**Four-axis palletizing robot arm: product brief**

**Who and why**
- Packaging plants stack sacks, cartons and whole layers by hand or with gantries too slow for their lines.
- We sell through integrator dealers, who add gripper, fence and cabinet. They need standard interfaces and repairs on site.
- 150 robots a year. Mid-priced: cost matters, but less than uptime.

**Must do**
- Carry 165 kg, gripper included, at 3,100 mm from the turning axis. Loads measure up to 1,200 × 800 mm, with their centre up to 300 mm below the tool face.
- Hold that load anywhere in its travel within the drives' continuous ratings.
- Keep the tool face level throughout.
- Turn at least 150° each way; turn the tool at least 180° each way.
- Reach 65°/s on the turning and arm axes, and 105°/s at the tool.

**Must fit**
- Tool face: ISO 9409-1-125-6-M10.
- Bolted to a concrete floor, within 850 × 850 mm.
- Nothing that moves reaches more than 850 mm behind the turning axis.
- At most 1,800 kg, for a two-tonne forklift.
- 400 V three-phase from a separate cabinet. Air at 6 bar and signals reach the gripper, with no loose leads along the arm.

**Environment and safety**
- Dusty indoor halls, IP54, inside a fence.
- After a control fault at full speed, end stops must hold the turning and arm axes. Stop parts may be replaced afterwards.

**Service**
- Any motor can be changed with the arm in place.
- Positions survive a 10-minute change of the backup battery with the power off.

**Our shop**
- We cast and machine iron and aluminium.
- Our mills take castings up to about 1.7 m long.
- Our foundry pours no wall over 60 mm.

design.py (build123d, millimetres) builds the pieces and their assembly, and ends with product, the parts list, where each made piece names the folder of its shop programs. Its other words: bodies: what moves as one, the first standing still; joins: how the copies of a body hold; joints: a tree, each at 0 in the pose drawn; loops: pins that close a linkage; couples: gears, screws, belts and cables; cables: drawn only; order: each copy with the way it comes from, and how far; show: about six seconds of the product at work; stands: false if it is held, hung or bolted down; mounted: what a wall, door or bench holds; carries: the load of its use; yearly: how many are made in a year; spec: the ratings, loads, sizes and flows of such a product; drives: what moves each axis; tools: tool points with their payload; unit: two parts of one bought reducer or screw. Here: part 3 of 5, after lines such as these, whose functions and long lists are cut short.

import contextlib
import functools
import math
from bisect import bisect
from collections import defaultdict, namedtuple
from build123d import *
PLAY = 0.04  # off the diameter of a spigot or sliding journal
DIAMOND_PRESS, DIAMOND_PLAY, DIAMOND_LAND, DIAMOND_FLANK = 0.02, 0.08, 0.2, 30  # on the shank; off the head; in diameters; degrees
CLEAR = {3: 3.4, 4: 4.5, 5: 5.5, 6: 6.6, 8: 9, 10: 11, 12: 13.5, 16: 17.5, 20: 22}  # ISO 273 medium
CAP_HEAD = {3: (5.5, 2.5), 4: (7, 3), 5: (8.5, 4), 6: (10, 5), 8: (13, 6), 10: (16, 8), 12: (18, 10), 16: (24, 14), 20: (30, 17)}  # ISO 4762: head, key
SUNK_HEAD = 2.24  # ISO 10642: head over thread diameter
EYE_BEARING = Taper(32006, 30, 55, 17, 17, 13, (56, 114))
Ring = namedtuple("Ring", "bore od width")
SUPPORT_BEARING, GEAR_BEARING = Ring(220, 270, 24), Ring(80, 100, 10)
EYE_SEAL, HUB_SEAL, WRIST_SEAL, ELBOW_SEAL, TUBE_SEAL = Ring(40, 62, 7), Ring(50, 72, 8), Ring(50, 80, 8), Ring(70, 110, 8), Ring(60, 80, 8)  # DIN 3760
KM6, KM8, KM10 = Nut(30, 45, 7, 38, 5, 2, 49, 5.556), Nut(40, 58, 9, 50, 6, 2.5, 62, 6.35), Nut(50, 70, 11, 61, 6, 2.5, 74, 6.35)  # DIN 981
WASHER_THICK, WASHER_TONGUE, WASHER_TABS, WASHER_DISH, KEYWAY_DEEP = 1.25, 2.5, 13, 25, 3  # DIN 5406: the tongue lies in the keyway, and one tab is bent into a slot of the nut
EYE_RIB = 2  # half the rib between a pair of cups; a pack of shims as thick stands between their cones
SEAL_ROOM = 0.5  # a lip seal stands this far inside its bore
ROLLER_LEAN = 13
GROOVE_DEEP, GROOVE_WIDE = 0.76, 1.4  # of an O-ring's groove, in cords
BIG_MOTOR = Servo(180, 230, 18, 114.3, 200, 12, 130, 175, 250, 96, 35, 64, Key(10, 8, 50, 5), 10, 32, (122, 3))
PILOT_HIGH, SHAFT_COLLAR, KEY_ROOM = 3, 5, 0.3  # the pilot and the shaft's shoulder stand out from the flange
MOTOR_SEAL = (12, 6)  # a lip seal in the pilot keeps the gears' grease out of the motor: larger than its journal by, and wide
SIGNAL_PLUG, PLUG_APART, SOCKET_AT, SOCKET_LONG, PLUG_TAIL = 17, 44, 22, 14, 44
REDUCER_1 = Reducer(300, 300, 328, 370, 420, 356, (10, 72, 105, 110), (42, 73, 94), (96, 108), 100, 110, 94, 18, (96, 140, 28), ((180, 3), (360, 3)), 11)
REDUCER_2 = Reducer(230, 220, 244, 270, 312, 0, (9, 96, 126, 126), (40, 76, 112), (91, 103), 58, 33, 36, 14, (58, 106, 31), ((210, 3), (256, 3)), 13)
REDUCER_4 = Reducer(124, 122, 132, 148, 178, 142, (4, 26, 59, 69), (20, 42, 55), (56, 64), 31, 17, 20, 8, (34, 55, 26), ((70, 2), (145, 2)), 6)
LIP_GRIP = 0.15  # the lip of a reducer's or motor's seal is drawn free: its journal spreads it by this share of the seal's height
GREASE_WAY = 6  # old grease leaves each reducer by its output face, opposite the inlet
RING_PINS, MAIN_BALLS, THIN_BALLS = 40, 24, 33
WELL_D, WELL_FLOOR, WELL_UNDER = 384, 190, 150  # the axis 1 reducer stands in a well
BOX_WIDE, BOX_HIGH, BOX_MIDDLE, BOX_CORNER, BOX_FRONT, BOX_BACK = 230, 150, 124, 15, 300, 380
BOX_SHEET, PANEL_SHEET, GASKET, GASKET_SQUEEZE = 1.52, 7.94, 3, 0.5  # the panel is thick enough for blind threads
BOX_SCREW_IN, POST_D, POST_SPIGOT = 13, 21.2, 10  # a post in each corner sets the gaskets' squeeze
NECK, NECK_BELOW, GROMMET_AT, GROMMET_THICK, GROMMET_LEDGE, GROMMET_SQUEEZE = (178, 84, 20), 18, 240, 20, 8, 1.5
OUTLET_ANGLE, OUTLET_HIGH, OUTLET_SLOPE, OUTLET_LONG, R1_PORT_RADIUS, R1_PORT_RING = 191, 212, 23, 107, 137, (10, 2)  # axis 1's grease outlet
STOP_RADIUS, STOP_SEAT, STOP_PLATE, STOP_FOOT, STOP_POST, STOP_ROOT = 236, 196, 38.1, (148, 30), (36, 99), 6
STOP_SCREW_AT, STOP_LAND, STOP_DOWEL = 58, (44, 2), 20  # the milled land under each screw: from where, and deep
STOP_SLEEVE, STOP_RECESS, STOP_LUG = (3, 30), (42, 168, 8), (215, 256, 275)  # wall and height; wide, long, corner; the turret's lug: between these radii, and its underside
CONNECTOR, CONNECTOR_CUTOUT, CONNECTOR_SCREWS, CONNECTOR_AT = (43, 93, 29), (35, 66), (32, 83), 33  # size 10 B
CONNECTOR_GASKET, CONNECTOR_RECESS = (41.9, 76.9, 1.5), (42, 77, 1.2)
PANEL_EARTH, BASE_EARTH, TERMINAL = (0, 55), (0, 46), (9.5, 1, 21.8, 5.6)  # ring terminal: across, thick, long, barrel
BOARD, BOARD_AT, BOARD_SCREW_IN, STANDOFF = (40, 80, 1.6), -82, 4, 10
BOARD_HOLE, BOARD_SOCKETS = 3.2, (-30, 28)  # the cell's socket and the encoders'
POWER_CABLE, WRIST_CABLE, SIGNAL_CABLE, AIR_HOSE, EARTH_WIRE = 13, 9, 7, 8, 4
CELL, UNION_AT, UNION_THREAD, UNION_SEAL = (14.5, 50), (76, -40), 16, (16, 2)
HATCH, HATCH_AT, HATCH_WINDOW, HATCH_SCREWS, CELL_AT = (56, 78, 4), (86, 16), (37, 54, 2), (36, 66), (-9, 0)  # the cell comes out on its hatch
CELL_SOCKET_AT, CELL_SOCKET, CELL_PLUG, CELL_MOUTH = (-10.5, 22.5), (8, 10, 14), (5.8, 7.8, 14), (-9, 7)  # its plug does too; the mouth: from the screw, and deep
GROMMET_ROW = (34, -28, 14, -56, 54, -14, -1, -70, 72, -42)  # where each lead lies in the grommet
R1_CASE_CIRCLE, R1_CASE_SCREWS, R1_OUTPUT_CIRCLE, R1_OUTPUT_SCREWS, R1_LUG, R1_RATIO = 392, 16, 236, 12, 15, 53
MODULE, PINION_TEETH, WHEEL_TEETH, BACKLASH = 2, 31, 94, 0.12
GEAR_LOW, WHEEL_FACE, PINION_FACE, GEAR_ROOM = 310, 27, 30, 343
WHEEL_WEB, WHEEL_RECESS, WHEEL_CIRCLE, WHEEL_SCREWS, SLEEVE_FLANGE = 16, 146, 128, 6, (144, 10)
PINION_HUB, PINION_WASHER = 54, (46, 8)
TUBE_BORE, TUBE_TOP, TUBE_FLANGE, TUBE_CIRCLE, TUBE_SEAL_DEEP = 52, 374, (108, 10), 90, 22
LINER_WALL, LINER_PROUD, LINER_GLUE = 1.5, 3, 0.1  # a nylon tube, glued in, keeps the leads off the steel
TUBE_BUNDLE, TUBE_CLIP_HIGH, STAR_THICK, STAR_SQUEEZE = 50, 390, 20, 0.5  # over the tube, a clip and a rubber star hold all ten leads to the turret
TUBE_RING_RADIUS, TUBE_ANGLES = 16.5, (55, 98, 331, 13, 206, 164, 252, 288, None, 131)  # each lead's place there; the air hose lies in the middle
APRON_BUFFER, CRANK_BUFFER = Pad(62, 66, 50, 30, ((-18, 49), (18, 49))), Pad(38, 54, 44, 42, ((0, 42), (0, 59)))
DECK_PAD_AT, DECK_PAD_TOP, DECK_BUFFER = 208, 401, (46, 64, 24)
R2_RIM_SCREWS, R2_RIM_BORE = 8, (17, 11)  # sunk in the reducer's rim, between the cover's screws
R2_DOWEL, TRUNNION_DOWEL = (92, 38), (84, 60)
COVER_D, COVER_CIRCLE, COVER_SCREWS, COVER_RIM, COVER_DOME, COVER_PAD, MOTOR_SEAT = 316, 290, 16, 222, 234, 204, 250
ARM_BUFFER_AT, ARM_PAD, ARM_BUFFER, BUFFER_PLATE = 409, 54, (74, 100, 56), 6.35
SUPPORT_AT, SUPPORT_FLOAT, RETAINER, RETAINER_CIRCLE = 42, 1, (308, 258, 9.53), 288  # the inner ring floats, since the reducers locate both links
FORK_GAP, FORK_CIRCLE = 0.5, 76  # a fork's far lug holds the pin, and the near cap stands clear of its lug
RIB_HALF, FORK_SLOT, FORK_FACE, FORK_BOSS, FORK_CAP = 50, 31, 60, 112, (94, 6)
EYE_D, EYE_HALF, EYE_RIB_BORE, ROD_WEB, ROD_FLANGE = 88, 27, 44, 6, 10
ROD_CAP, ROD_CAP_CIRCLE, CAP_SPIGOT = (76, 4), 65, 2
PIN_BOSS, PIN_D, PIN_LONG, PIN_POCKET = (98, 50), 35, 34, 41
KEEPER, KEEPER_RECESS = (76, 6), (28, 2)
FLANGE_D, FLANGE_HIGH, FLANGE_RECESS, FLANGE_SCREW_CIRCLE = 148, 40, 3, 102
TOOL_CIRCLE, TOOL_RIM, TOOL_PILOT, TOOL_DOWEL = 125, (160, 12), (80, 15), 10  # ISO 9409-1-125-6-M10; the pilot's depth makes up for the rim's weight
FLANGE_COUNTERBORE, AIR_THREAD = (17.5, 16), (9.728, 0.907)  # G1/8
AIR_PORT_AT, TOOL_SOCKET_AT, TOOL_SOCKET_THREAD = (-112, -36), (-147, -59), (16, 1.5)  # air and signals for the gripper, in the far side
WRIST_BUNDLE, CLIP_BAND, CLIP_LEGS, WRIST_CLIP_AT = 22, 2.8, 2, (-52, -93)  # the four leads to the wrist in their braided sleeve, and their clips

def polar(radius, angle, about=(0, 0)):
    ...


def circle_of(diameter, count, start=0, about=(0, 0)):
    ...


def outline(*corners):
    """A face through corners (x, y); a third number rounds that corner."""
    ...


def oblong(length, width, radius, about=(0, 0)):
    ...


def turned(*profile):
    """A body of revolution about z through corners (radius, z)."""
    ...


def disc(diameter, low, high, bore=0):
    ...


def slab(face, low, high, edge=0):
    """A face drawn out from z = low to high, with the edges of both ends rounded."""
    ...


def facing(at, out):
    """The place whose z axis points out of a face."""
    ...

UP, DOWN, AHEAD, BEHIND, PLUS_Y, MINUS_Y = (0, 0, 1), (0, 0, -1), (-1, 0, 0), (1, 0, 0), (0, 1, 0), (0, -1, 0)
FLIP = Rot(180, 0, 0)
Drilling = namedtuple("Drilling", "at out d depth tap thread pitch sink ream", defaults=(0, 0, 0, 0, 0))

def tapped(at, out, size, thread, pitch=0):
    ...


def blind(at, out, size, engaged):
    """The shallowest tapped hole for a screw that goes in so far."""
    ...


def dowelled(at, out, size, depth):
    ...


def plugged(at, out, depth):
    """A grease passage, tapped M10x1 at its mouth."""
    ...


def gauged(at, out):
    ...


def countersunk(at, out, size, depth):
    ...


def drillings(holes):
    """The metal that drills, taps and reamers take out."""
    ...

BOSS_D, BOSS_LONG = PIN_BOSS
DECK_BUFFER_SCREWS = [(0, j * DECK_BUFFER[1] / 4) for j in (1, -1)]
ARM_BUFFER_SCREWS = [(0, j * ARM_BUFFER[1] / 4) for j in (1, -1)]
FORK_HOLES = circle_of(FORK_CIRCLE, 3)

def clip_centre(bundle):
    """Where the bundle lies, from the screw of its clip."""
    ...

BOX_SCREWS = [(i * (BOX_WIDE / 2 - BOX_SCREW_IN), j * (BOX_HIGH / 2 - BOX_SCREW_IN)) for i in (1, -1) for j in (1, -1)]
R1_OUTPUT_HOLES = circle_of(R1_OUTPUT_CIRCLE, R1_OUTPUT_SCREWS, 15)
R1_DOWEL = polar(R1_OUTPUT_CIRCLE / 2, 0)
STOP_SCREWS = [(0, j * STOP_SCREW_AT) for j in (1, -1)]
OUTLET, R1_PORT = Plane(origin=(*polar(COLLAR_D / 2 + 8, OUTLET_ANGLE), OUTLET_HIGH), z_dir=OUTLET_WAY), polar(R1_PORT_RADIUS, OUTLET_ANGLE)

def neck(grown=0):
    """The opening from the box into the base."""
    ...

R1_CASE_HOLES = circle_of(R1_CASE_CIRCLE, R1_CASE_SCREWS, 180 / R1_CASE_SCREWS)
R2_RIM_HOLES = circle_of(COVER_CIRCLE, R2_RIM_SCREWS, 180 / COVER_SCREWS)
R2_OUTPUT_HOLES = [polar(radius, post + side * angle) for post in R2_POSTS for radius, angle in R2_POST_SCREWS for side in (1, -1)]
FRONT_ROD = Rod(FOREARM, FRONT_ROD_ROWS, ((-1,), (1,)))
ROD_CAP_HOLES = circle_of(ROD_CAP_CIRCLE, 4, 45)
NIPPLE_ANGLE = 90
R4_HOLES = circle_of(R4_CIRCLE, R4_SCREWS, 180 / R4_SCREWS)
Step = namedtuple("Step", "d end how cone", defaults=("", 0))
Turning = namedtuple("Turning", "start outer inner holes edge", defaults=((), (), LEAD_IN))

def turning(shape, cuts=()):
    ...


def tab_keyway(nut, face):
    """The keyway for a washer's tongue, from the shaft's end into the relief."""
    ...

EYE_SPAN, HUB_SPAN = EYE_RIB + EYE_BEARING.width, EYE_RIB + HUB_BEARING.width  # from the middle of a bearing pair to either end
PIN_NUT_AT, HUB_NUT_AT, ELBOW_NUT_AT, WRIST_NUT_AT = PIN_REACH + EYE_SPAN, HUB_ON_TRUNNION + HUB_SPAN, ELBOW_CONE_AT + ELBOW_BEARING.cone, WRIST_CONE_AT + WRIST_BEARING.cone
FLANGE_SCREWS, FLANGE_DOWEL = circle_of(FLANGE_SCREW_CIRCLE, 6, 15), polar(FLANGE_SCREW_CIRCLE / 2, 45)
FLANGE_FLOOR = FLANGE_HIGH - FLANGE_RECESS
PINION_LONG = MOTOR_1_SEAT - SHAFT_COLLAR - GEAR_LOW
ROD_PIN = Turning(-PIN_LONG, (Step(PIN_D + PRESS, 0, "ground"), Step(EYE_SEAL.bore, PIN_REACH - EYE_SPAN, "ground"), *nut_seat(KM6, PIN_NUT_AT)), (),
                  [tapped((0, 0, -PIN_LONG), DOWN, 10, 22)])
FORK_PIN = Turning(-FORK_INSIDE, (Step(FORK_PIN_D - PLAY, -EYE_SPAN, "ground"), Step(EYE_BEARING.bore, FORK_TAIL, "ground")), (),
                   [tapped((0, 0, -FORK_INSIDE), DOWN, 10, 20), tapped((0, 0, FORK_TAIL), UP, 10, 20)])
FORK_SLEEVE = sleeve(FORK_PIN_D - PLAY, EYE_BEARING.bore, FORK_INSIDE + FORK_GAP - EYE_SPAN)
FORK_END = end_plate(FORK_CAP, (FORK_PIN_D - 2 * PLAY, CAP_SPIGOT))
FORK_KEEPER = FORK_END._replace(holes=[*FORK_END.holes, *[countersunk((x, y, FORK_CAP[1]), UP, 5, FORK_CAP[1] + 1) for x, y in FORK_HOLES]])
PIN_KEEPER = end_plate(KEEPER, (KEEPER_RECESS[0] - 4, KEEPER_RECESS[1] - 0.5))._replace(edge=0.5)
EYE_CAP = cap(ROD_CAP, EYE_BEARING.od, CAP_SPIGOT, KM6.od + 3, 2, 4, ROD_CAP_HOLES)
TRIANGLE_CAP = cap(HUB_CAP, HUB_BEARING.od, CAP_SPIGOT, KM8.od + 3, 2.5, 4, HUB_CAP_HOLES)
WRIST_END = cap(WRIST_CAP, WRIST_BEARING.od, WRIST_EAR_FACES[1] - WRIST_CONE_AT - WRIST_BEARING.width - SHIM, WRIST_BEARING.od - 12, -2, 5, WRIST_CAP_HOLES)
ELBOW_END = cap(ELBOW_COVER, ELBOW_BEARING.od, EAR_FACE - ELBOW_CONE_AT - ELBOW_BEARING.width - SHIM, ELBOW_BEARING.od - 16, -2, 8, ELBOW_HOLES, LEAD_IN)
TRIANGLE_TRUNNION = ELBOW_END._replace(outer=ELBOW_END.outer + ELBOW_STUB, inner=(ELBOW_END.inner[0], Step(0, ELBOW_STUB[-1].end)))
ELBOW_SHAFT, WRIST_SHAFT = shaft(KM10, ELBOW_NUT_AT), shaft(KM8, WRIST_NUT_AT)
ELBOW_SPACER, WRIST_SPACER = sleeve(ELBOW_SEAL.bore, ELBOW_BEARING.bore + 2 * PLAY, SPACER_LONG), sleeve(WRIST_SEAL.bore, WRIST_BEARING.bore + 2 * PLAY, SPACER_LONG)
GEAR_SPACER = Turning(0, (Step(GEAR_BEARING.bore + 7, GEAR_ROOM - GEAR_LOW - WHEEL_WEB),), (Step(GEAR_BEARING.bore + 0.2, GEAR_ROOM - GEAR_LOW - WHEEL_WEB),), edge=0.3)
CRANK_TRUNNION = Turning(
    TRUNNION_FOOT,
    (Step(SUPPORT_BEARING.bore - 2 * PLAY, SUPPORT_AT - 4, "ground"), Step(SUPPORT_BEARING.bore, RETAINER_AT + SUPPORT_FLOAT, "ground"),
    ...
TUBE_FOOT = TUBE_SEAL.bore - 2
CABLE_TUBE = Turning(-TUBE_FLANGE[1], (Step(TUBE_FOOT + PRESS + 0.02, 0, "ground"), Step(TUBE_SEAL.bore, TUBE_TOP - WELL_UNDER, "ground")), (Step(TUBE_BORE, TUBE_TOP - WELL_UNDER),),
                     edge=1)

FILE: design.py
TUBE_PLATE = Turning(-TUBE_FLANGE[1], (Step(TUBE_FLANGE[0], 0),), (Step(TUBE_FOOT, 0),),
                     [Drilling((x, y, -TUBE_FLANGE[1]), DOWN, CLEAR[6], TUBE_FLANGE[1] + 1) for x, y in circle_of(TUBE_CIRCLE, 4, 45)], 0.5)
TOOL_FLANGE = Turning(  # the tool face is z = 0
    0, (Step(*TOOL_RIM), Step(FLANGE_D, FLANGE_HIGH)), (Step(*TOOL_PILOT), Step(0, FLANGE_FLOOR), Step(REDUCER_4.output + PLAY, FLANGE_HIGH)),
    [*[tapped((x, y, 0), DOWN, 10, 18) for x, y in circle_of(TOOL_CIRCLE, 6, 30)], dowelled((TOOL_CIRCLE / 2, 0, 0), DOWN, TOOL_DOWEL, 12),
     *[Drilling((x, y, 0), DOWN, CLEAR[10], FLANGE_FLOOR + 1) for x, y in FLANGE_SCREWS], dowelled((*FLANGE_DOWEL, FLANGE_FLOOR), UP, 8, 11)])
FLANGE_HOLES = [plugged((0, 0, TOOL_PILOT[1]), DOWN, FLANGE_FLOOR - TOOL_PILOT[1] + 1), gauged((0, FLANGE_D / 2, FLANGE_HIGH - 12), PLUS_Y)]
PINION = Turning(0, (Step(MODULE * (PINION_TEETH + 2), PINION_FACE), Step(PINION_HUB, PINION_LONG)), (Step(BIG_MOTOR.shaft, PINION_LONG, "ground"),), edge=0.5)
WHEEL_HOLES = circle_of(WHEEL_CIRCLE, WHEEL_SCREWS)
CENTRE_GEAR = Turning(0, (Step(MODULE * (WHEEL_TEETH + 2), WHEEL_FACE),), (Step(GEAR_BEARING.bore, WHEEL_WEB, "ground"), Step(WHEEL_RECESS, WHEEL_FACE)),
                      [Drilling((x, y, WHEEL_WEB), UP, CLEAR[8], WHEEL_WEB + 1) for x, y in WHEEL_HOLES], 0.5)
BAND_LONG = BOX_BACK - BOX_FRONT - round(PANEL_SHEET) - 2 * (GASKET - GASKET_SQUEEZE)
POST_END = BAND_LONG + GASKET - GASKET_SQUEEZE
BOX_POST = Turning(BAND_LONG - POST_END, (Step(POST_SPIGOT, 0), Step(POST_D, BAND_LONG), Step(POST_SPIGOT, POST_END)), (),
                   [Drilling((0, 0, z), out, CLEAR[6], POST_END / 2 + 2) for z, out in ((BAND_LONG - POST_END, DOWN), (POST_END, UP))], 0.3)
PINION_PLATE = Turning(0, (Step(*PINION_WASHER),), (), [countersunk((0, 0, PINION_WASHER[1]), UP, 10, PINION_WASHER[1] + 1)])


def make_rod_pin():
    return turning(ROD_PIN, [tab_keyway(KM6, PIN_NUT_AT)])


def make_pin_keeper():
    return turning(PIN_KEEPER)


def make_rod_cap():
    return turning(EYE_CAP)


def make_fork_pin():
    return turning(FORK_PIN)


def make_fork_sleeve():
    return turning(FORK_SLEEVE)


def make_fork_cap():
    return turning(FORK_END)


def make_fork_keeper():
    return turning(FORK_KEEPER)


def make_elbow_shaft():
    return turning(ELBOW_SHAFT, [side * tab_keyway(KM10, ELBOW_NUT_AT) for side in (Location(), FLIP)])


def make_elbow_spacer():
    return turning(ELBOW_SPACER)


def make_elbow_cover():
    return turning(ELBOW_END)


def make_triangle_trunnion():
    return turning(TRIANGLE_TRUNNION, [tab_keyway(KM8, HUB_NUT_AT)])


def make_hub_cap():
    return turning(TRIANGLE_CAP)


def make_wrist_shaft():
    return turning(WRIST_SHAFT, [side * tab_keyway(KM8, WRIST_NUT_AT) for side in (Location(), FLIP)])


def make_wrist_spacer():
    return turning(WRIST_SPACER)


def make_wrist_cap():
    return turning(WRIST_END)


def make_crank_trunnion():
    return turning(CRANK_TRUNNION)


def make_cable_tube():
    return turning(CABLE_TUBE)


def make_tube_flange():
    return turning(TUBE_PLATE)


def make_gear_spacer():
    return turning(GEAR_SPACER)


def make_pinion_washer():
    return turning(PINION_PLATE)


def make_box_post():
    return turning(BOX_POST)


def make_tool_flange():
    return turning(TOOL_FLANGE, [Pos(x, y) * disc(FLANGE_COUNTERBORE[0], -1, FLANGE_COUNTERBORE[1]) for x, y in FLANGE_SCREWS] + drillings(FLANGE_HOLES))


def keyway_top(bore, key):
    return bore / 2 - key.sunk + key.high + KEY_ROOM


def keyway(bore, key, low, high):
    return slab(oblong(keyway_top(bore, key), key.wide, 0, (keyway_top(bore, key) / 2, 0)), low, high)


def gear(blank, teeth, face, cuts=()):
    """Involute teeth of 20 degrees, one of them on the x axis."""
    pitch = MODULE * teeth / 2
    base, root, tip = pitch * math.cos(math.radians(20)), pitch - 1.25 * MODULE, pitch + MODULE + 0.3

    def gap(radius):
        roll = math.acos(min(base / radius, 1))
        return math.degrees((math.pi * MODULE / 2 + BACKLASH) / (2 * pitch) - math.tan(math.radians(20)) + math.radians(20) + math.tan(roll) - roll)

    radii = [root + (tip - root) * k / 6 for k in range(7)]
    with BuildSketch() as space:
        with BuildLine():
            flanks = [Spline(*[polar(radius, side * gap(radius)) for radius in radii]) for side in (1, -1)]
            for end in (0, 1):
                Line(flanks[0] @ end, flanks[1] @ end)
        make_face()
    cutter = slab(space.face(), -1, face + 1)
    return turning(blank, [*cuts, *[Rot(0, 0, 360 * (k + 0.5) / teeth) * cutter for k in range(teeth)]])


def make_pinion():
    return gear(PINION, PINION_TEETH, PINION_FACE, [keyway(BIG_MOTOR.shaft, BIG_MOTOR.key, -1, PINION_LONG + 1)])


def make_centre_gear():
    return gear(CENTRE_GEAR, WHEEL_TEETH, WHEEL_FACE)


# ================================================================ plate, sheet and rubber pieces
def plate(face, thickness, holes=(), drilled=()):
    """A laser-cut plate on z = 0; holes are (place, diameter)."""
    with BuildPart() as piece:
        with BuildSketch():
            add(face)
            for place, diameter in holes:
                with Locations(place):
                    Circle(diameter / 2, mode=Mode.SUBTRACT)
        extrude(amount=thickness)
        if drilled:
            add(drillings(drilled), mode=Mode.SUBTRACT)
    return piece.part


RETAINER_HOLES = [countersunk((x, y, RETAINER[2]), UP, 8, RETAINER[2] + 1) for x, y in circle_of(RETAINER_CIRCLE, 8, 22.5)]
CONNECTOR_HOLES = [(i * CONNECTOR_SCREWS[0] / 2, j * CONNECTOR_SCREWS[1] / 2) for i in (1, -1) for j in (1, -1)]
BOARD_HOLES = [(i * (BOARD[0] / 2 - BOARD_SCREW_IN), j * (BOARD[1] / 2 - BOARD_SCREW_IN)) for i in (1, -1) for j in (1, -1)]
HATCH_HOLES = [(i * HATCH_SCREWS[0] / 2, j * HATCH_SCREWS[1] / 2) for i in (1, -1) for j in (1, -1)]
HATCH_DRILLINGS = [*[Drilling((x, y, PANEL_SHEET), UP, CLEAR[4], PANEL_SHEET + 1) for x, y in HATCH_HOLES], *[blind((*at, 0), DOWN, 3, 4) for at in (CELL_AT, CELL_SOCKET_AT)]]
PANEL_HOLES = [  # only the corner screws pass through, inside their posts
    *[Drilling((x, y, PANEL_SHEET), UP, CLEAR[6], PANEL_SHEET + 1) for x, y in BOX_SCREWS],
    *[blind((side * CONNECTOR_AT + x, y, PANEL_SHEET), UP, 4, 4) for side in (1, -1) for x, y in CONNECTOR_HOLES],
    *[blind((BOARD_AT + x, y, 0), DOWN, 3, 4.4) for x, y in BOARD_HOLES],
    *[blind((HATCH_AT[0] + x, HATCH_AT[1] + y, PANEL_SHEET), UP, 4, 4) for x, y in HATCH_HOLES],
    blind((*PANEL_EARTH, 0), DOWN, 4, 4),
]
PANEL_SIZE, GASKET_LAND, GASKET_EAR = (BOX_WIDE + 2, BOX_HIGH + 2, BOX_CORNER + 1), 8, 26
GASKET_WINDOW = [(i * (BOX_WIDE / 2 - x), j * (BOX_HIGH / 2 - y), 6) for i, j in ((1, 1), (-1, 1), (-1, -1), (1, -1))
                 for x, y in ((GASKET_LAND, GASKET_EAR), (GASKET_EAR, GASKET_EAR), (GASKET_EAR, GASKET_LAND))[::i * j]]
STOP_HOLES = [*[Drilling((y, STOP_FOOT[1], STOP_PLATE / 2), PLUS_Y, CLEAR[16], STOP_FOOT[1] + 1) for _, y in STOP_SCREWS], dowelled((0, 0, STOP_PLATE / 2), MINUS_Y, STOP_DOWEL, STOP_DOWEL + 1)]
BUFFER_CORNER, BUFFER_WELL = 5, {8: 16, 10: 19}


def make_bearing_retainer():
    with BuildSketch() as ring:
        Circle(RETAINER[0] / 2)
    return plate(ring.face(), RETAINER[2], [((0, 0), RETAINER[1])], RETAINER_HOLES)


def make_box_band():
    with BuildPart() as band:
        with BuildSketch():
            RectangleRounded(BOX_WIDE, BOX_HIGH, BOX_CORNER)
            offset(amount=-BOX_SHEET, mode=Mode.SUBTRACT)
        extrude(amount=BAND_LONG)
    return band.part


def make_box_gasket():
    with BuildSketch() as frame:
        RectangleRounded(*PANEL_SIZE)
        add(outline(*GASKET_WINDOW), mode=Mode.SUBTRACT)
    return plate(frame.face(), GASKET, [(place, POST_SPIGOT) for place in BOX_SCREWS])


def pin(side, column, row):
    """A place on the back of the power (side 1) or signal (side -1) connector."""
    return side * CONNECTOR_AT + 8 * column, 16 * row - 20, PANEL_SHEET - 20


# Where each lead leaves the panel, and its diameter: power and encoder of axes 1 to 4, then the gripper's air and signals.
LEADS = [*[(pin(side, column, row), d) for column, row, power in ((1, 0, POWER_CABLE), (-1, 0, POWER_CABLE), (1, 1, POWER_CABLE), (-1, 1, WRIST_CABLE))
           for side, d in ((1, power), (-1, SIGNAL_CABLE))], ((*UNION_AT, PANEL_SHEET - 22), AIR_HOSE), (pin(-1, 0, 0.5), SIGNAL_CABLE)]


def make_cable_grommet():
    """A rubber plug that opens along its row of holes; squeezed in the base's neck, it closes on each lead and takes its pull and twist."""
    with BuildSketch() as plug:
        add(Pos(0, NECK_BELOW) * neck(GROMMET_SQUEEZE))
        with Locations((min(GROMMET_ROW), 0)):
            Rectangle(NECK[0], GROMMET_SQUEEZE, align=(Align.MIN, Align.CENTER), mode=Mode.SUBTRACT)
    return plate(plug.face(), GROMMET_THICK, [((x, 0), d) for x, (_, d) in zip(GROMMET_ROW, LEADS)])


def tube_place(number):
    return (0, 0) if TUBE_ANGLES[number] is None else polar(TUBE_RING_RADIUS, TUBE_ANGLES[number])


def make_cable_star():
    """Each lead is pressed in from the side, and the clip closes the rubber on it."""
    with BuildSketch() as star:
        Circle(TUBE_BUNDLE / 2 + STAR_SQUEEZE / 2)
        for angle, (_, d) in zip(TUBE_ANGLES, LEADS):
            if angle is not None:
                add(Rot(0, 0, angle) * oblong(TUBE_RING_RADIUS, d / 3, 0, (1.5 * TUBE_RING_RADIUS, 0)), mode=Mode.SUBTRACT)
    return plate(star.face(), STAR_THICK, [(tube_place(number), d) for number, (_, d) in enumerate(LEADS)])


def make_box_panel():
    with BuildSketch() as panel:
        RectangleRounded(*PANEL_SIZE)
        with Locations((CONNECTOR_AT, 0), (-CONNECTOR_AT, 0)):
            RectangleRounded(*CONNECTOR_CUTOUT, 1, mode=Mode.SUBTRACT)
        add(oblong(*HATCH_WINDOW, HATCH_AT), mode=Mode.SUBTRACT)
    return plate(panel.face(), PANEL_SHEET, [(UNION_AT, UNION_THREAD + 0.5)], PANEL_HOLES)


def make_battery_hatch():
    return plate(oblong(*HATCH), PANEL_SHEET, drilled=HATCH_DRILLINGS)


def make_hatch_gasket():
    with BuildSketch() as frame:
        RectangleRounded(*HATCH)
        RectangleRounded(*HATCH_WINDOW, mode=Mode.SUBTRACT)
    return plate(frame.face(), GASKET, [(place, CLEAR[4]) for place in HATCH_HOLES])


def make_battery_board():
    return plate(oblong(*BOARD[:2], 0), BOARD[2], [(place, BOARD_HOLE) for place in BOARD_HOLES])


def stop_outline(stock=0):
    """The stock lies under the foot; the lands for the screws are milled by as much."""
    (long, high), (wide, top), (land, deep) = STOP_FOOT, STOP_POST, STOP_LAND
    lands = ((long / 2, high + deep),) if stock else ((long / 2, high), (land, high), (land, high + deep))
    half = ((long / 2, -stock), *lands, (wide / 2, high + deep, STOP_ROOT), (wide / 2, top, 2))
    return outline(*half, *[(-x, y, *radius) for x, y, *radius in reversed(half)])


def make_stop_block():
    return plate(stop_outline(), STOP_PLATE, drilled=STOP_HOLES)


def make_stop_sleeve():
    wall, high = STOP_SLEEVE
    with BuildSketch() as ring:
        RectangleRounded(STOP_PLATE + 2 * wall, STOP_POST[0] + 2 * wall, wall)
        Rectangle(STOP_PLATE, STOP_POST[0], mode=Mode.SUBTRACT)
    return plate(ring.face(), high)


def buffer_plate(size, places, screw):
    return plate(oblong(*size[:2], BUFFER_CORNER), BUFFER_PLATE, [(place, CLEAR[screw]) for place in places])


def buffer_pad(size, places, screw):
    """A solid block of polyurethane with a well for each screw head."""
    with BuildPart() as pad:
        with BuildSketch():
            RectangleRounded(*size[:2], BUFFER_CORNER)
        extrude(amount=size[2] - BUFFER_PLATE)
        with Locations(*places):
            Hole(BUFFER_WELL[screw] / 2)
    return pad.part


def make_arm_buffer_plate():
    return buffer_plate(ARM_BUFFER, ARM_BUFFER_SCREWS, 10)


def make_arm_buffer():
    return buffer_pad(ARM_BUFFER, ARM_BUFFER_SCREWS, 10)


def make_deck_buffer_plate():
    return buffer_plate(DECK_BUFFER, DECK_BUFFER_SCREWS, 8)


def make_deck_buffer():
    return buffer_pad(DECK_BUFFER, DECK_BUFFER_SCREWS, 8)


def pad_plate(pad):
    return plate(oblong(pad.long, pad.wide + pad.ear, 4, (0, pad.ear / 2)), BUFFER_PLATE, [(place, CLEAR[8]) for place in pad.screws])


def pad_block(pad):
    with BuildPart() as block:
        with BuildSketch():
            Rectangle(pad.long, pad.wide)
        extrude(amount=pad.high - BUFFER_PLATE)
    return block.part


def make_apron_buffer_plate():
    return pad_plate(APRON_BUFFER)


def make_apron_buffer():
    return pad_block(APRON_BUFFER)


def make_crank_buffer_plate():
    return pad_plate(CRANK_BUFFER)


def make_crank_buffer():
    return pad_block(CRANK_BUFFER)


# ================================================================ bought: fasteners, bearings, seals and fittings
def joined(*bodies, less=()):
    """Plain shapes as one piece, less others."""
    with BuildPart() as piece:
        for body in bodies:
            add(body)
        for tool in less:
            add(tool, mode=Mode.SUBTRACT)
    return piece.part


def hexagon(flats, low, high):
    return slab(outline(*circle_of(flats / math.cos(math.radians(30)), 6)), low, high)


def make_cap_screw(size, length):
    head, key = CAP_HEAD[size]
    tip, edge = min(0.6, size / 10), size / 10
    body = turned((0, -length), (size / 2 - tip, -length), (size / 2, tip - length), (size / 2, 0), (head / 2, 0), (head / 2, size - edge), (head / 2 - edge, size), (0, size))
    return joined(body, less=[hexagon(key, 0.45 * size, size + 1)])


def make_sunk_screw(size, length):
    head, tip = SUNK_HEAD * size / 2, size / 10
    body = turned((0, -length), (size / 2 - tip, -length), (size / 2, tip - length), (size / 2, size / 2 - head), (head, 0), (0, 0))
    return joined(body, less=[hexagon(CAP_HEAD[size][1] * 0.8, -0.44 * size, 1)])


def make_dowel(size, length):
    return turning(Turning(0, (Step(size, length),), edge=size / 10))


def make_diamond_pin(size, length):
    """A round shank, and over it a head whose two lands face along y."""
    shank, head, edge, slope = (size + DIAMOND_PRESS) / 2, (size - DIAMOND_PLAY) / 2, size / 10, math.tan(math.radians(DIAMOND_FLANK))
    across = DIAMOND_LAND * size / 2 + slope * math.sqrt(head**2 - (DIAMOND_LAND * size / 2) ** 2)
    with BuildPart() as diamond:
        add(turned((0, 0), (shank - edge, 0), (shank, edge), (shank, length / 2), (head, length / 2), (head, length - edge), (head - edge, length), (0, length)))
        with BuildSketch(Plane.XY.offset(length / 2)):
            Circle(size)
            add(outline((across, 0), (0, across / slope), (-across, 0), (0, -across / slope)), mode=Mode.SUBTRACT)
        extrude(amount=length / 2, mode=Mode.SUBTRACT)
    return diamond.part


def make_key(key):
    """A key along z that lies on x = 0."""
    return joined(Plane.YZ * slab(oblong(key.wide, key.long, key.wide / 2), 0, key.high))


def key_seat(diameter, key, middle):
    return Pos(diameter / 2 - key.sunk, 0, middle)


def make_o_ring(bore, cord):
    with BuildPart() as ring:
        Torus((bore + cord) / 2, cord / 2)
    return ring.part


def groove(ring, face, way=1):
    """The groove for an O-ring in a face at z; way 1 if the metal lies above it."""
    bore, cord = ring
    return disc(bore + 2 * GROOVE_WIDE * cord, *sorted((face - way, face + way * GROOVE_DEEP * cord)), bore)


def make_shim(shim):
    return joined(disc(shim.od - 0.2, 0, shim.width, shim.bore + 0.1))


def make_lock_nut(nut):
    slots = [Rot(0, 0, angle) * slab(oblong(2 * nut.slot_deep, nut.slot, 0, (nut.od / 2, 0)), -1, nut.width + 1) for angle in range(0, 360, 90)]
    bevel = (nut.od - nut.face) / 2 * math.tan(math.radians(30))
    return joined(turned((nut.bore / 2, 0), (nut.face / 2, 0), (nut.od / 2, bevel), (nut.od / 2, nut.width), (nut.bore / 2, nut.width)), less=slots)


def make_tab_washer(nut):
    """As it is locked: the tab over the tongue stands in the nut's slot."""
    root, floor, wide, thick = nut.face / 2, nut.od / 2 - nut.slot_deep + 0.1, nut.slot - 0.2, WASHER_THICK
    tip, rise = nut.tabs / 2 - 0.2, (nut.tabs - nut.face) / 2 * math.tan(math.radians(WASHER_DISH))
    free = outline((root - 1, 0), (root, 0), (tip, rise), (tip, rise + thick), (root, thick), (root - 1, thick))
    tongue, high = nut.bore / 2 - WASHER_TONGUE, thick + tip - floor
    bent = outline((tongue, 0), (floor + thick, 0, thick), (floor + thick, high), (floor, high), (floor, thick), (tongue, thick))
    tabs = [Rot(0, 0, 360 * k / WASHER_TABS) * Plane.XZ.location * slab(free if k else bent, -wide / 2, wide / 2) for k in range(WASHER_TABS)]
    return joined(disc(nut.face, 0, thick, nut.bore + 0.2), tabs)


def rollers(bearing):
    """Roller diameter, height of the cones' apex, distance from there to a roller's middle, and a roller's own taper."""
    roller, reach = 0.235 * (bearing.od - bearing.bore), (bearing.od + bearing.bore) / 4 / math.sin(math.radians(ROLLER_LEAN))
    return roller, bearing.width - 0.53 * bearing.cone - reach * math.cos(math.radians(ROLLER_LEAN)), reach, math.atan(roller / 2 / reach)


def make_cup(bearing):
    _, apex, _, taper = rollers(bearing)
    low, high = ((z - apex) * math.tan(math.radians(ROLLER_LEAN) + taper) + 0.04 for z in (0, bearing.cup))
    return joined(turned((low, 0), (bearing.od / 2, 0, 1), (bearing.od / 2, bearing.cup), (high, bearing.cup)))


def make_cone(bearing):
    roller, apex, reach, taper = rollers(bearing)
    front, low, high = (bearing.width - share * bearing.cone for share in (1, 0.87, 0.19))
    small, large = ((z - apex) * math.tan(math.radians(ROLLER_LEAN) - taper) + 0.15 for z in (low, high))
    count, long = int(math.pi * (bearing.od + bearing.bore) / 2 / (1.2 * roller)), 0.33 * bearing.cone
    one = turned((0, reach - long), ((reach - long) * math.tan(taper), reach - long), ((reach + long) * math.tan(taper), reach + long), (0, reach + long))
    ring = turned((bearing.bore / 2, front), (small + 0.12 * roller, front), (small + 0.12 * roller, low), (small, low), (large, high),
                  (large + 0.35 * roller, high), (large + 0.35 * roller, bearing.width), (bearing.bore / 2, bearing.width, 1))
    return joined(ring, [Rot(0, 0, 360 * k / count) * Pos(0, 0, apex) * Rot(0, ROLLER_LEAN, 0) * one for k in range(count)])


def raceway(circle, ball, z):
    return Pos(0, 0, z) * Solid.make_torus(circle / 2, 0.505 * ball)


def make_ball_row(circle, ball, count):
    """Balls in their cage, about z = 0."""
    with BuildPart() as row:
        add(disc(circle + 0.2 * ball, -0.2 * ball, 0.2 * ball, circle - 0.2 * ball))
        with PolarLocations(circle / 2, count):
            Sphere(ball / 2, rotation=(0, 0, 90))
    return row.part


def ball_track(bearing):
    return (bearing.od + bearing.bore) / 2, (bearing.od - bearing.bore) / 4


def make_ball_ring(bearing, side):
    """The outer (side 1) or inner (side -1) ring of a thin section bearing."""
    circle, ball = ball_track(bearing)
    inner, outer = (circle + 0.6 * ball, bearing.od) if side > 0 else (bearing.bore, circle - 0.6 * ball)
    return turning(Turning(0, (Step(outer, bearing.width),), (Step(inner, bearing.width),), edge=0.04 * bearing.width), [raceway(circle, ball, bearing.width / 2)])


def make_lip_seal(seal):
    """The air side is z = 0."""
    room, radius, width = (seal.od - seal.bore) / 2, seal.bore / 2, seal.width
    ring = [(0.93, 0), (1, 0.1), (1, 0.9), (0.93, 1), (0.76, 1), (0.72, 0.95), (0.72, 0.28)]
    lip = [(0.3, 0.28), (0.25, 0.42), (0.3, 0.56), (0.4, 0.66), (0.36, 0.88), (0.3, 0.95), (0.23, 0.95), (0, 0.72), (0.2, 0.28), (0.22, 0)]
    return joined(turned(*[(radius + a * room, b * width) for a, b in ring], *[(radius + a * width, b * width) for a, b in lip]))


def make_grease_nipple(size, flats):
    head = turned((0, 2), (2.8, 2), (2.4, 6.5), (3.25, 8, 0.8), (2, 10.5), (0, 10.5))
    return joined(disc(size, -5.5, 0), hexagon(flats, 0, 3), head, less=[disc(2, -6, 8)])


def make_screw_plug():
    return joined(disc(10, -8, 0), less=[hexagon(5, -4, 1)])


def make_air_fitting():
    return joined(disc(AIR_THREAD[0], -6, 0), hexagon(14, 0, 6), disc(13.6, 6, 21), disc(11, 21, 24), less=[disc(5, -7, 6), disc(8, 6, 25)])


def make_air_union():
    return joined(disc(UNION_THREAD, -14, 0), hexagon(24, 0, 5), disc(14, 5, 19), disc(13, -22, -14),
                  less=[disc(6, -23, 20), disc(8, 2, 20), disc(8, -23, -5), groove(UNION_SEAL, 0)])


def make_union_nut():
    return joined(hexagon(19, 0, 2.5), less=[disc(UNION_THREAD, -1, 3)])


def make_board_spacer():
    return joined(disc(6, 0, STANDOFF, BOARD_HOLE))


def make_ring_terminal():
    across, thick, long, barrel = TERMINAL
    tube = facing((0, 0, barrel / 2), BEHIND)
    return joined(disc(across, 0, thick), slab(oblong(9, 4, 0, (4.5, 0)), 0, thick), tube * disc(barrel, 7.5, long), less=[disc(4.3, -1, 2), tube * disc(EARTH_WIRE, 10, long + 1)])


def make_tool_socket():
    return joined(disc(TOOL_SOCKET_THREAD[0], -15, 0), disc(20, 0, 4), less=[disc(12, -5, 5, 8.4), [Pos(x, y) * disc(1, -4, 5) for x, y in [(0, 0), *circle_of(5.5, 7)]]])


def make_clip(bundle, screw):
    x, _, z = clip_centre(bundle)
    loop = facing((x, 0, z), PLUS_Y)
    legs = slab(outline((x, -7), (7.5, -7, 6), (7.5, 7, 6), (x, 7)), 0, CLIP_LEGS)
    return joined(loop * disc(2 * z - 0.2, -7.5, 7.5), legs, less=[loop * disc(bundle, -8, 8), disc(CLEAR[screw], -1, 3)])


def make_tube_liner():
    return joined(disc(TUBE_BORE - LINER_GLUE, CABLE_TUBE.start - LINER_PROUD, TUBE_TOP - WELL_UNDER + LINER_PROUD, TUBE_BORE - 2 * LINER_WALL))


def make_cell():
    return joined(slab(Face(Wire.make_circle(CELL[0] / 2)), -CELL[1] / 2, CELL[1] / 2, 0.8))


def cell_plug_outline(grown=0):
    """One corner is cut off, as a key."""
    x, y = (size / 2 + grown for size in CELL_PLUG[:2])
    return outline((-x, -y), (x, -y), (x, y - 2), (x - 2, y), (-x, y))


def make_cell_socket():
    wide, long, high = CELL_SOCKET
    mouth = Pos(0, CELL_MOUTH[0]) * slab(cell_plug_outline(0.03), high - CELL_MOUTH[1], high + 1)
    return joined(slab(oblong(wide, long, 0.5, (0, CELL_MOUTH[0])), 0, high), slab(oblong(wide, wide + 4, 2, (0, -2)), 0, CLIP_LEGS), less=[mouth, disc(CLEAR[3], -1, 3)])


def make_cell_plug():
    return joined(slab(cell_plug_outline(), 0, CELL_PLUG[2]), slab(oblong(*CELL_SOCKET[:2], 0.5), CELL_PLUG[2] - 2, CELL_PLUG[2]))

def make_connector():
    """A bulkhead housing with its insert and the studs for the hood's lever."""
    wide, long, high = CONNECTOR
    studs = [facing((0, y, 18), BEHIND) * disc(7, -wide / 2 - 2, wide / 2 + 2) for y in (-22, 22)]
    return joined(slab(oblong(wide, long, 3), 0, 4), slab(oblong(wide - 4, long - 20, 4), 4, high), slab(oblong(CONNECTOR_CUTOUT[0] - 1, CONNECTOR_CUTOUT[1] - 2, 2), -20, 0), studs,
                  less=[slab(oblong(wide - 10, long - 26, 2), high - 7, high + 1), [Pos(x, y) * disc(CLEAR[4], -1, 5) for x, y in CONNECTOR_HOLES],
                        [Pos(x, y) * disc(4, high - 15, high) for x in (-9, 0, 9) for y in range(-25, 26, 10)], flange_frame(CONNECTOR_RECESS, -1)])


def flange_frame(size, grown):
    """A frame on z = 0 round a connector's cut-out."""
    return slab(oblong(*size[:2], 3), 0, size[2]) - slab(oblong(CONNECTOR_CUTOUT[0] + grown, CONNECTOR_CUTOUT[1] + 2 * grown, 2), -1, 3)


def make_connector_gasket():
    return joined(flange_frame(CONNECTOR_GASKET, 1.5))


# ================================================================ bought: servo motors; the flange is z = 0 and the shaft points down
BRAKE_LONG, ENCODER_LONG = 25, 20


def motor_bearing(motor):
    return Ring(motor.shaft + 5, 2 * motor.shaft + 10, motor.flange - 4)


def motor_section(motor):
    with BuildSketch() as section:
        Rectangle(motor.side - 6, motor.side - 6)
        with PolarLocations(motor.circle / 2 + 0.122 * motor.side, 4, 45):
            Circle(0.2 * motor.side, mode=Mode.SUBTRACT)  # room for the key at each screw
        fillet(section.vertices(), 2)
    return section.face()


def motor_sockets(motor):
    """Place and plug size of the power socket and the encoder socket; x points to the flange."""
    return [(Plane(origin=(motor.side / 2 - 3, y, motor.stator + SOCKET_AT), x_dir=DOWN, z_dir=BEHIND).location, plug)
            for y, plug in ((-PLUG_APART / 2, motor.plug), (PLUG_APART / 2, SIGNAL_PLUG))]


def motor_key_seat(motor):
    return key_seat(motor.shaft, motor.key, -(motor.reach + SHAFT_COLLAR) / 2)


def make_front_shield(motor):
    bearing = motor_bearing(motor)
    flange = slab(oblong(motor.side, motor.side, 0), 0, motor.flange) & disc(motor.corner, -1, motor.flange + 1)
    holes = [Pos(x, y) * disc(CLEAR[motor.screw], -1, motor.flange + 1) for x, y in circle_of(motor.circle, 4, 45)]
    seal_seat = disc(bearing.bore + MOTOR_SEAL[0], -PILOT_HIGH - 1, MOTOR_SEAL[1] - PILOT_HIGH)
    return joined(flange, disc(motor.pilot - PLAY, -PILOT_HIGH, 0), less=[disc(bearing.bore + 1, -4, 5), seal_seat, disc(bearing.od, 4, motor.flange + 1), holes, groove(motor.ring, 0)])


def make_motor_seal(motor):
    journal, (larger, wide) = motor_bearing(motor).bore, MOTOR_SEAL
    return make_lip_seal(Ring(journal - LIP_GRIP * larger, journal + larger, wide))


def make_stator(motor):
    ends = [disc(0.8 * motor.side, low, low + 6) for low in (motor.flange - 1, motor.stator - 5)]
    return joined(slab(motor_section(motor), motor.flange, motor.stator), less=[disc(0.6 * motor.side, 0, motor.body), ends])


def brake_seat(motor):
    return motor.stator + motor.flange - 2


def make_rear_shield(motor):
    bearing, floor = motor_bearing(motor), brake_seat(motor)
    cap = [turned((0, motor.body - 1), (motor.cap / 2, motor.body - 1), (motor.cap / 2, motor.length, 4), (0, motor.length)),
           slab(oblong(0.44 * motor.side, 34, 6, (0.22 * motor.side, 0)), motor.body - 1, motor.length - 20, 3)] if motor.cap else []
    sockets = [place * disc(plug - 4, -1, SOCKET_LONG) for place, plug in motor_sockets(motor)]
    rooms = [disc(bearing.od, 0, motor.stator + bearing.width), disc(bearing.bore + 1, 0, floor + 1), disc(0.74 * motor.side, floor, floor + BRAKE_LONG + 1),
             disc(0.46 * motor.side, floor, motor.length - 4)]
    return joined(slab(motor_section(motor), motor.stator, motor.body), *cap, sockets, less=rooms)


def make_rotor(motor):
    journal, floor = motor_bearing(motor).bore, brake_seat(motor)
    steps = (Step(motor.shaft, -SHAFT_COLLAR), Step(journal, motor.flange + 8), Step(0.6 * motor.side - 1.6, motor.stator - 8), Step(journal, floor + BRAKE_LONG - 1),
             Step(9, floor + BRAKE_LONG + ENCODER_LONG - 4))
    end = tapped((0, 0, -motor.reach), DOWN, motor.end_screw, 2.5 * motor.end_screw)
    return turning(Turning(-motor.reach, steps, (), [end], 0.5), [motor_key_seat(motor) * make_key(motor.key)])


def make_motor_bearing(motor):
    bearing = motor_bearing(motor)
    shields = [disc(bearing.od - 8, z - 0.6, z + 0.6, bearing.bore + 8) for z in (0, bearing.width)]
    return joined(disc(bearing.od, 0, bearing.width, bearing.bore + PLAY), less=[shields])


def make_brake(motor):
    return joined(disc(0.72 * motor.side, 0, BRAKE_LONG, motor_bearing(motor).bore + 0.4), less=[disc(0.8 * motor.side, 5, 9, 0.62 * motor.side)])


def make_encoder(motor):
    return joined(disc(0.44 * motor.side, 0, ENCODER_LONG), less=[disc(9.2, -1, ENCODER_LONG - 3)])


def plug_tail(plug):
    return PLUG_TAIL, 0, SOCKET_LONG + 0.45 * plug


def make_plug(plug):
    body = turned((0, 2), (plug / 2, 2), (plug / 2, SOCKET_LONG + 0.95 * plug, 3), (0, SOCKET_LONG + 0.95 * plug))
    return joined(body, facing(plug_tail(plug), BEHIND) * disc(0.76 * plug, -PLUG_TAIL, 0), less=[disc(plug - 4, 0, SOCKET_LONG)])


# ================================================================ bought: reducers
CRANK_ANGLES = (60, 180, 300)
SLEEVE_LOW, WHEEL_SEAT = REDUCER_1.carrier[2] - GEAR_BEARING.width - 2, GEAR_LOW - WELL_FLOOR
TUBE_RING, TUBE_RING_AT = (TUBE_SEAL.bore, 3), 10


def main_rows(reducer):
    return reducer.carrier[0] - reducer.ball / 2 - 1, reducer.carrier[1] + reducer.ball / 2 + 1


def main_races(reducer):
    return [raceway((reducer.bore + reducer.journal) / 2, reducer.ball, z) for z in main_rows(reducer)]


def make_main_bearing(reducer):
    return make_ball_row((reducer.bore + reducer.journal) / 2, reducer.ball, MAIN_BALLS)


def make_output_seal(reducer):
    return make_lip_seal(Ring(reducer.journal - LIP_GRIP * (reducer.bore - reducer.journal), reducer.bore, reducer.seal))


def posts(reducer, low, high, room=0):
    inner, outer, half = reducer.posts
    post = Solid.revolve(Plane.XZ * outline((inner - room, low), (outer + room, low), (outer + room, high), (inner - room, high)), 2 * half + room, Axis.Z)
    return [Rot(0, 0, angle - 60 - half - room / 2) * post for angle in CRANK_ANGLES]


def crank_sizes(reducer):
    """Journal, eccentric with its needles, and planet."""
    return round(0.32 * reducer.cranks), round(0.56 * reducer.cranks), 2 * reducer.cranks - reducer.sun - 0.5


def reducer_case(reducer, cuts):
    foot, rim_low, rim_high, top = reducer.case
    steps = (Step(reducer.body - PLAY, rim_low), Step(reducer.rim, rim_high), *([Step(reducer.pilot - PLAY, top)] if reducer.pilot else []))
    pins = [Pos(x, y) * disc(reducer.ball / 2, reducer.carrier[0] + 1, reducer.carrier[1] - 1) for x, y in circle_of(reducer.bore, RING_PINS, 4)]
    return joined(turning(Turning(foot, steps, (Step(reducer.bore, top),))), pins, less=[main_races(reducer), groove(reducer.rings[1], rim_high, -1), *cuts])


def reducer_carrier(reducer, bore, cuts):
    lower, upper, top = reducer.carrier
    journal, _, planet = crank_sizes(reducer)
    flange = turning(Turning(0, (Step(reducer.output - PLAY, reducer.case[0] - 1), Step(reducer.journal - PLAY, lower)), edge=0.5))
    seats = [Pos(*polar(reducer.cranks, angle)) * turned((0, lower - 8), (journal / 2, lower - 8), (journal / 2, reducer.gears[0] - 1), (planet / 2 + 2, reducer.gears[0] - 1),
                                                         (planet / 2 + 2, top + 20), (0, top + 20)) for angle in CRANK_ANGLES]
    return joined(flange, posts(reducer, lower, upper), disc(reducer.journal - PLAY, upper, top), less=[main_races(reducer), *seats, disc(bore, lower, top + 1), groove(reducer.rings[0], 0), *cuts])


def make_cycloid_disc(reducer):
    lobes, thick = RING_PINS - 1, (reducer.carrier[1] - reducer.carrier[0]) / 2 - 1
    crest, depth = reducer.bore / 2 - reducer.ball / 4 - 0.4, reducer.ball / 6
    with BuildSketch() as rim:
        with BuildLine():
            for k in range(2 * lobes):
                ThreePointArc(*[polar(crest - depth * share, 180 * (k + step) / lobes) for step, share in ((0, 0.5), (0.5, k % 2), (1, 0.5))])
        make_face()
    bores = [Pos(*polar(reducer.cranks, angle)) * disc(crank_sizes(reducer)[1], -1, thick + 1) for angle in CRANK_ANGLES]
    return joined(slab(rim.face(), 0, thick), less=[bores, posts(reducer, -1, thick + 1, 2), disc(reducer.centre, -1, thick + 1)])


def make_crankshaft(reducer):
    journal, eccentric, planet = crank_sizes(reducer)
    lower, upper, _ = reducer.carrier
    return turning(Turning(lower - 8, (Step(journal, lower + 0.5), Step(eccentric, upper - 0.5), Step(journal, reducer.gears[0]), Step(planet, reducer.gears[1])), edge=0.4))


def through(places, size, low, high):
    return [Pos(x, y) * disc(size, low, high) for x, y in places]


def make_turret_reducer_case():
    _, rim_low, rim_high, _ = REDUCER_1.case
    scallops = [Rot(0, 0, 360 * (k + 0.5) / R1_CASE_SCREWS) * slab(oblong(60, 30, 15, (R1_CASE_CIRCLE / 2 + 16, 0)), 0, rim_high - R1_LUG) for k in range(R1_CASE_SCREWS)]
    return reducer_case(REDUCER_1, [scallops, through(R1_CASE_HOLES, CLEAR[16], rim_low, rim_high + 1)])


def make_turret_reducer_carrier():
    dowel = drillings([dowelled((*R1_DOWEL, 0), DOWN, 12, 16)])
    tube_groove = disc(TUBE_RING[0] + 2 * GROOVE_DEEP * TUBE_RING[1], *(TUBE_RING_AT + side * GROOVE_WIDE * TUBE_RING[1] / 2 for side in (-1, 1)))
    return reducer_carrier(REDUCER_1, REDUCER_1.centre, [through(R1_OUTPUT_HOLES, 16, -1, 28), dowel, disc(TUBE_RING[0] + 0.2, -1, 50), tube_groove,
                                                         disc(GEAR_BEARING.od, SLEEVE_LOW, 120), through([R1_PORT], GREASE_WAY, -1, 50), Pos(*R1_PORT) * groove(R1_PORT_RING, 0)])


def make_input_sleeve():
    top = GEAR_ROOM + GEAR_BEARING.width - WELL_FLOOR
    steps = (Step(GEAR_BEARING.bore, SLEEVE_LOW + GEAR_BEARING.width), Step(GEAR_BEARING.bore + 7, REDUCER_1.gears[0]), Step(REDUCER_1.sun, REDUCER_1.gears[1]),
             Step(GEAR_BEARING.bore + 12, WHEEL_SEAT - SLEEVE_FLANGE[1]), Step(SLEEVE_FLANGE[0], WHEEL_SEAT), Step(GEAR_BEARING.bore, top))
    return turning(Turning(SLEEVE_LOW, steps, (Step(TUBE_SEAL.bore + 4, top),), edge=0.5), through(WHEEL_HOLES, 8, WHEEL_SEAT - SLEEVE_FLANGE[1] - 1, WHEEL_SEAT + 1))


def make_shoulder_reducer_case():
    _, low, high, _ = REDUCER_2.case
    return reducer_case(REDUCER_2, [through(circle_of(COVER_CIRCLE, COVER_SCREWS), CLEAR[12], low - 1, high + 1), through(R2_RIM_HOLES, CLEAR[10], low - 1, high + 1),
                                    through(R2_RIM_HOLES, R2_RIM_BORE[0], high - R2_RIM_BORE[1], high + 1)])


def make_shoulder_reducer_carrier():
    return reducer_carrier(REDUCER_2, REDUCER_2.centre, [through(R2_OUTPUT_HOLES, CLEAR[16], -1, 120), drillings([dowelled((*polar(*R2_DOWEL), 0), DOWN, 10, 16)]),
                                                         disc(REDUCER_2.centre, -1, 50), disc(2 * BIG_MOTOR.shaft, REDUCER_2.gears[0] - 1, 120)])


def make_wrist_reducer_case():
    return reducer_case(REDUCER_4, [through(R4_HOLES, CLEAR[6], REDUCER_4.case[1] - 1, REDUCER_4.case[2] + 1)])


def make_wrist_reducer_carrier():
    return reducer_carrier(REDUCER_4, REDUCER_4.centre, [through(FLANGE_SCREWS, 10, -1, 17), drillings([dowelled((*FLANGE_DOWEL, 0), DOWN, 8, 11)]), disc(GREASE_WAY, -1, 30)])


def make_input_gear(reducer, motor, seat):
    """The sun and its hub, for a motor whose flange is at z = seat."""
    end, top = seat - motor.reach, seat - SHAFT_COLLAR
    shape = Turning(reducer.gears[0], (Step(reducer.sun, end - 3), Step(1.6 * motor.shaft, top)), (Step(CLEAR[motor.end_screw], end - 0.5), Step(motor.shaft, top)), edge=0.5)
    return turning(shape, [keyway(motor.shaft, motor.key, end + 1, top + 1)])


# ================================================================ where each copy goes, in the order of assembly
PLACES, BODIES, JOINS, BENCHES = defaultdict(list), defaultdict(list), [], [[]]
WORLD = Location()


def way(place, direction=UP):
    """A direction of that place, as it lies in the robot."""
    return [round(c, 5) for c in (place * Pos(*direction)).position - place.position]


def spot(place, point=(0, 0, 0)):
    return [round(c, 3) for c in (place * Pos(*point)).position]


def copy_of(piece, body, place):
    PLACES[piece].append(place)
    BODIES[body].append(f"{piece}-{len(PLACES[piece])}")
    return BODIES[body][-1]


def put(names, direction=None, travel=0):
    BENCHES[-1].append({"put": names, **({"from": direction, "travel": travel} if direction else {})})
    return names


def first(piece, body, place):
    return put([copy_of(piece, body, place)])[0]


def fit(piece, body, place, travel, direction=UP, pressed_in=None):
    """One copy, which comes from a direction of its own place."""
    name = put([copy_of(piece, body, place)], way(place, direction), travel)[0]
    if pressed_in:
        JOINS.append([name, pressed_in, "press"])
    return name


def screw(size, length, body, face, places, kind="Screw"):
    return put([copy_of(f"{kind} M{size}x{length}", body, face * Pos(x, y)) for x, y in places], way(face), length + 5)


def sunk_screw(size, length, body, face, places=((0, 0),)):
    return screw(size, length, body, face, places, "Sunk screw")


def dowel(size, length, body, face, hole_in):
    return fit(f"Dowel {size}x{length}", body, face * Pos(0, 0, -length / 2), length, pressed_in=hole_in)


def diamond_pin(size, length, body, face, at, hole_in):
    """The face's z axis is that of the pilot; the lands stand square to the line from there."""
    place = face * Pos(*at, -length / 2) * Rot(0, 0, math.degrees(math.atan2(at[1], at[0])))
    return fit(f"Diamond pin {size}x{length}", body, place, length, pressed_in=hole_in)


def o_ring(ring, body, face):
    """The ring in the groove of a face whose z axis points out of the metal."""
    return fit(f"O-ring {ring[0]}x{ring[1]}", body, face * Pos(0, 0, -GROOVE_DEEP * ring[1] / 2), 10)


@contextlib.contextmanager
def aside(name, direction=None, travel=0, path=None):
    """What is fitted within is built on a bench of its own, and then brought in as one."""
    BENCHES.append([])
    yield
    steps = BENCHES.pop()
    BENCHES[0].append({"group": name, "steps": steps})
    put([f"@{name}"], direction, travel)
    if path:
        BENCHES[-1][-1]["path"] = path


def up(z):
    return Pos(0, 0, z)


def taper_bearing(bearing, place, housing, shaft_body, direction, travel):
    """Both rings; the place is the cup's back."""
    put([copy_of(f"Cup {bearing.code}", housing, place), copy_of(f"Cone {bearing.code}", shaft_body, place)], way(place, direction), travel)


def ball_bearing(name, bearing, place, housing, shaft_body, direction, travel):
    parts = [copy_of(f"{name} outer ring", housing, place), copy_of(f"{name} inner ring", shaft_body, place), copy_of(f"{name} balls", housing, place * up(bearing.width / 2))]
    return put(parts, way(place, direction), travel)


def lip_seal(seal, body, place, direction, travel, housing):
    return fit(f"Seal {seal.bore}x{seal.od}", body, place, travel, direction, housing)


def reducer_unit(name, reducer, case_place, case_body, carrier_place, carrier_body):
    lower, upper, _ = reducer.carrier
    return put([copy_of(f"{name} case", case_body, case_place), copy_of(f"{name} carrier", carrier_body, carrier_place),
                *[copy_of(f"{name} crankshaft", carrier_body, carrier_place * Pos(*polar(reducer.cranks, angle))) for angle in CRANK_ANGLES],
                *[copy_of(f"{name} disc", carrier_body, carrier_place * up(z)) for z in (lower + 0.5, (lower + upper) / 2 + 0.5)],
                *[copy_of(f"{name} main bearing", case_body, case_place * up(z)) for z in main_rows(reducer)],
                copy_of(f"{name} seal", case_body, case_place * up(reducer.case[0] + SEAL_ROOM))])


def motor_unit(name, motor, place, body, rotor_body, rotor_place):
    """A servo with its O-ring and key; gives the stator and the rotor."""
    parts = put([copy_of(f"{name} stator", body, place), copy_of(f"{name} rotor", rotor_body, rotor_place), copy_of(f"{name} front shield", body, place),
                 copy_of(f"{name} rear shield", body, place), *[copy_of(f"{name} bearing", body, place * up(z)) for z in (4, motor.stator)],
                 copy_of(f"{name} brake", body, place * up(brake_seat(motor))), copy_of(f"{name} encoder", body, place * up(brake_seat(motor) + BRAKE_LONG)),
                 copy_of(f"{name} seal", body, place * up(MOTOR_SEAL[1] - PILOT_HIGH) * FLIP)])
    o_ring(motor.ring, body, place * FLIP)
    fit(f"{name} key", rotor_body, rotor_place * motor_key_seat(motor), 15, BEHIND)
    return parts[:2]


def motor_fixings(motor, place, body, length, power_plug, **way_in):
    screw(motor.screw, length, body, place * up(motor.flange), circle_of(motor.circle, 4, 45))
    BENCHES[-1][-1] |= way_in
    for (socket, _), piece in zip(motor_sockets(motor), (power_plug, "Encoder plug")):
        fit(piece, body, place * socket, SOCKET_LONG + 2)


def rod_pin(body, casting, boss):
    """A pin pressed into a boss, and its keeper; gives the pin's body and the seat of its washer."""
    fit("Rod pin", body, boss, PIN_LONG + 10, pressed_in=casting)
    back = boss * up(-BOSS_LONG) * FLIP
    fit("Pin keeper", body, back, 10)
    sunk_screw(10, 40, body, back * up(KEEPER[1]))
    return body, boss * up(PIN_NUT_AT)


def lock_nut(nut, body, seat):
    fit(f"Tab washer MB{nut.bore // 5}", body, seat, 30)
    fit(f"Lock nut KM{nut.bore // 5}", body, seat * up(WASHER_THICK), 30)


def rod_with_bearings(piece, rod, place, body, pin_bodies):
    casting = first(piece, body, place)
    for x, sealed, pin_body in zip((0, rod.length), rod.seals, pin_bodies):
        fit("Eye shim", pin_body, place * Pos(x, 0, -EYE_RIB), 40)
        for side, turn in ((1, WORLD), (-1, FLIP)):
            eye = place * Pos(x, 0) * turn
            taper_bearing(EYE_BEARING, eye * up(EYE_RIB), body, pin_body, UP, 40)
            if side in sealed:
                lip_seal(EYE_SEAL, body, eye * up(EYE_HALF - SEAL_ROOM) * FLIP, DOWN, 15, casting)
        if rod is FRONT_ROD:
            fit("Rod nipple", body, place * facing((*polar(EYE_D / 2, NIPPLE_ANGLE, (x, 0)), 0), (*polar(1, NIPPLE_ANGLE), 0)), 10)


def close_eye(eye, body, on_pin):
    lock_nut(KM6, *on_pin)
    fit("Rod cap", body, eye * up(EYE_HALF), 10)
    sunk_screw(4, 12, body, eye * up(EYE_HALF + ROD_CAP[1]), ROD_CAP_HOLES)


def fork_pivot(place, body):
    far, near = place * FLIP * up(FORK_FACE), place * up(FORK_FACE + FORK_GAP)
    with aside(f"{body} pin", way(far), 2 * FORK_FACE + 5):
        first("Fork pin", body, place)
        fit("Fork keeper", body, far, 10)
        sunk_screw(10, 25, body, far * up(FORK_CAP[1]))
    sunk_screw(5, 12, body, far * up(FORK_CAP[1]), FORK_HOLES)
    fit("Fork sleeve", body, place * up(EYE_SPAN), FORK_FACE)
    fit("Fork cap", body, near, 10)
    sunk_screw(10, 25, body, near * up(FORK_CAP[1]))


def shaft_pivot(name, place, housing_body, housing, shaft_body, bearing, seal, nut, half, cone_at, seal_at):
    """A seal, a spacer and a bearing in each ear; then the shaft through them and the forearm, its nuts, and a shim on each cup."""
    for side in (WORLD, FLIP):
        lip_seal(seal, housing_body, place * side * up(seal_at), UP, 70, housing)
        fit(f"{name} spacer", shaft_body, place * side * up(half), 75)
        taper_bearing(bearing, place * side * up(cone_at + bearing.width) * FLIP, housing_body, shaft_body, DOWN, 60)
    fit(f"{name} shaft", shaft_body, place, 2 * cone_at + 4 * bearing.width, DOWN)
    for side in (WORLD, FLIP):
        lock_nut(nut, shaft_body, place * side * up(cone_at + bearing.cone))
        fit(f"{name} shim", housing_body, place * side * up(cone_at + bearing.width), 30)


def harness_clip(body, place, travel):
    fit("Harness clip", body, place, travel)
    screw(6, 12, body, place * up(CLIP_LEGS), [(0, 0)])
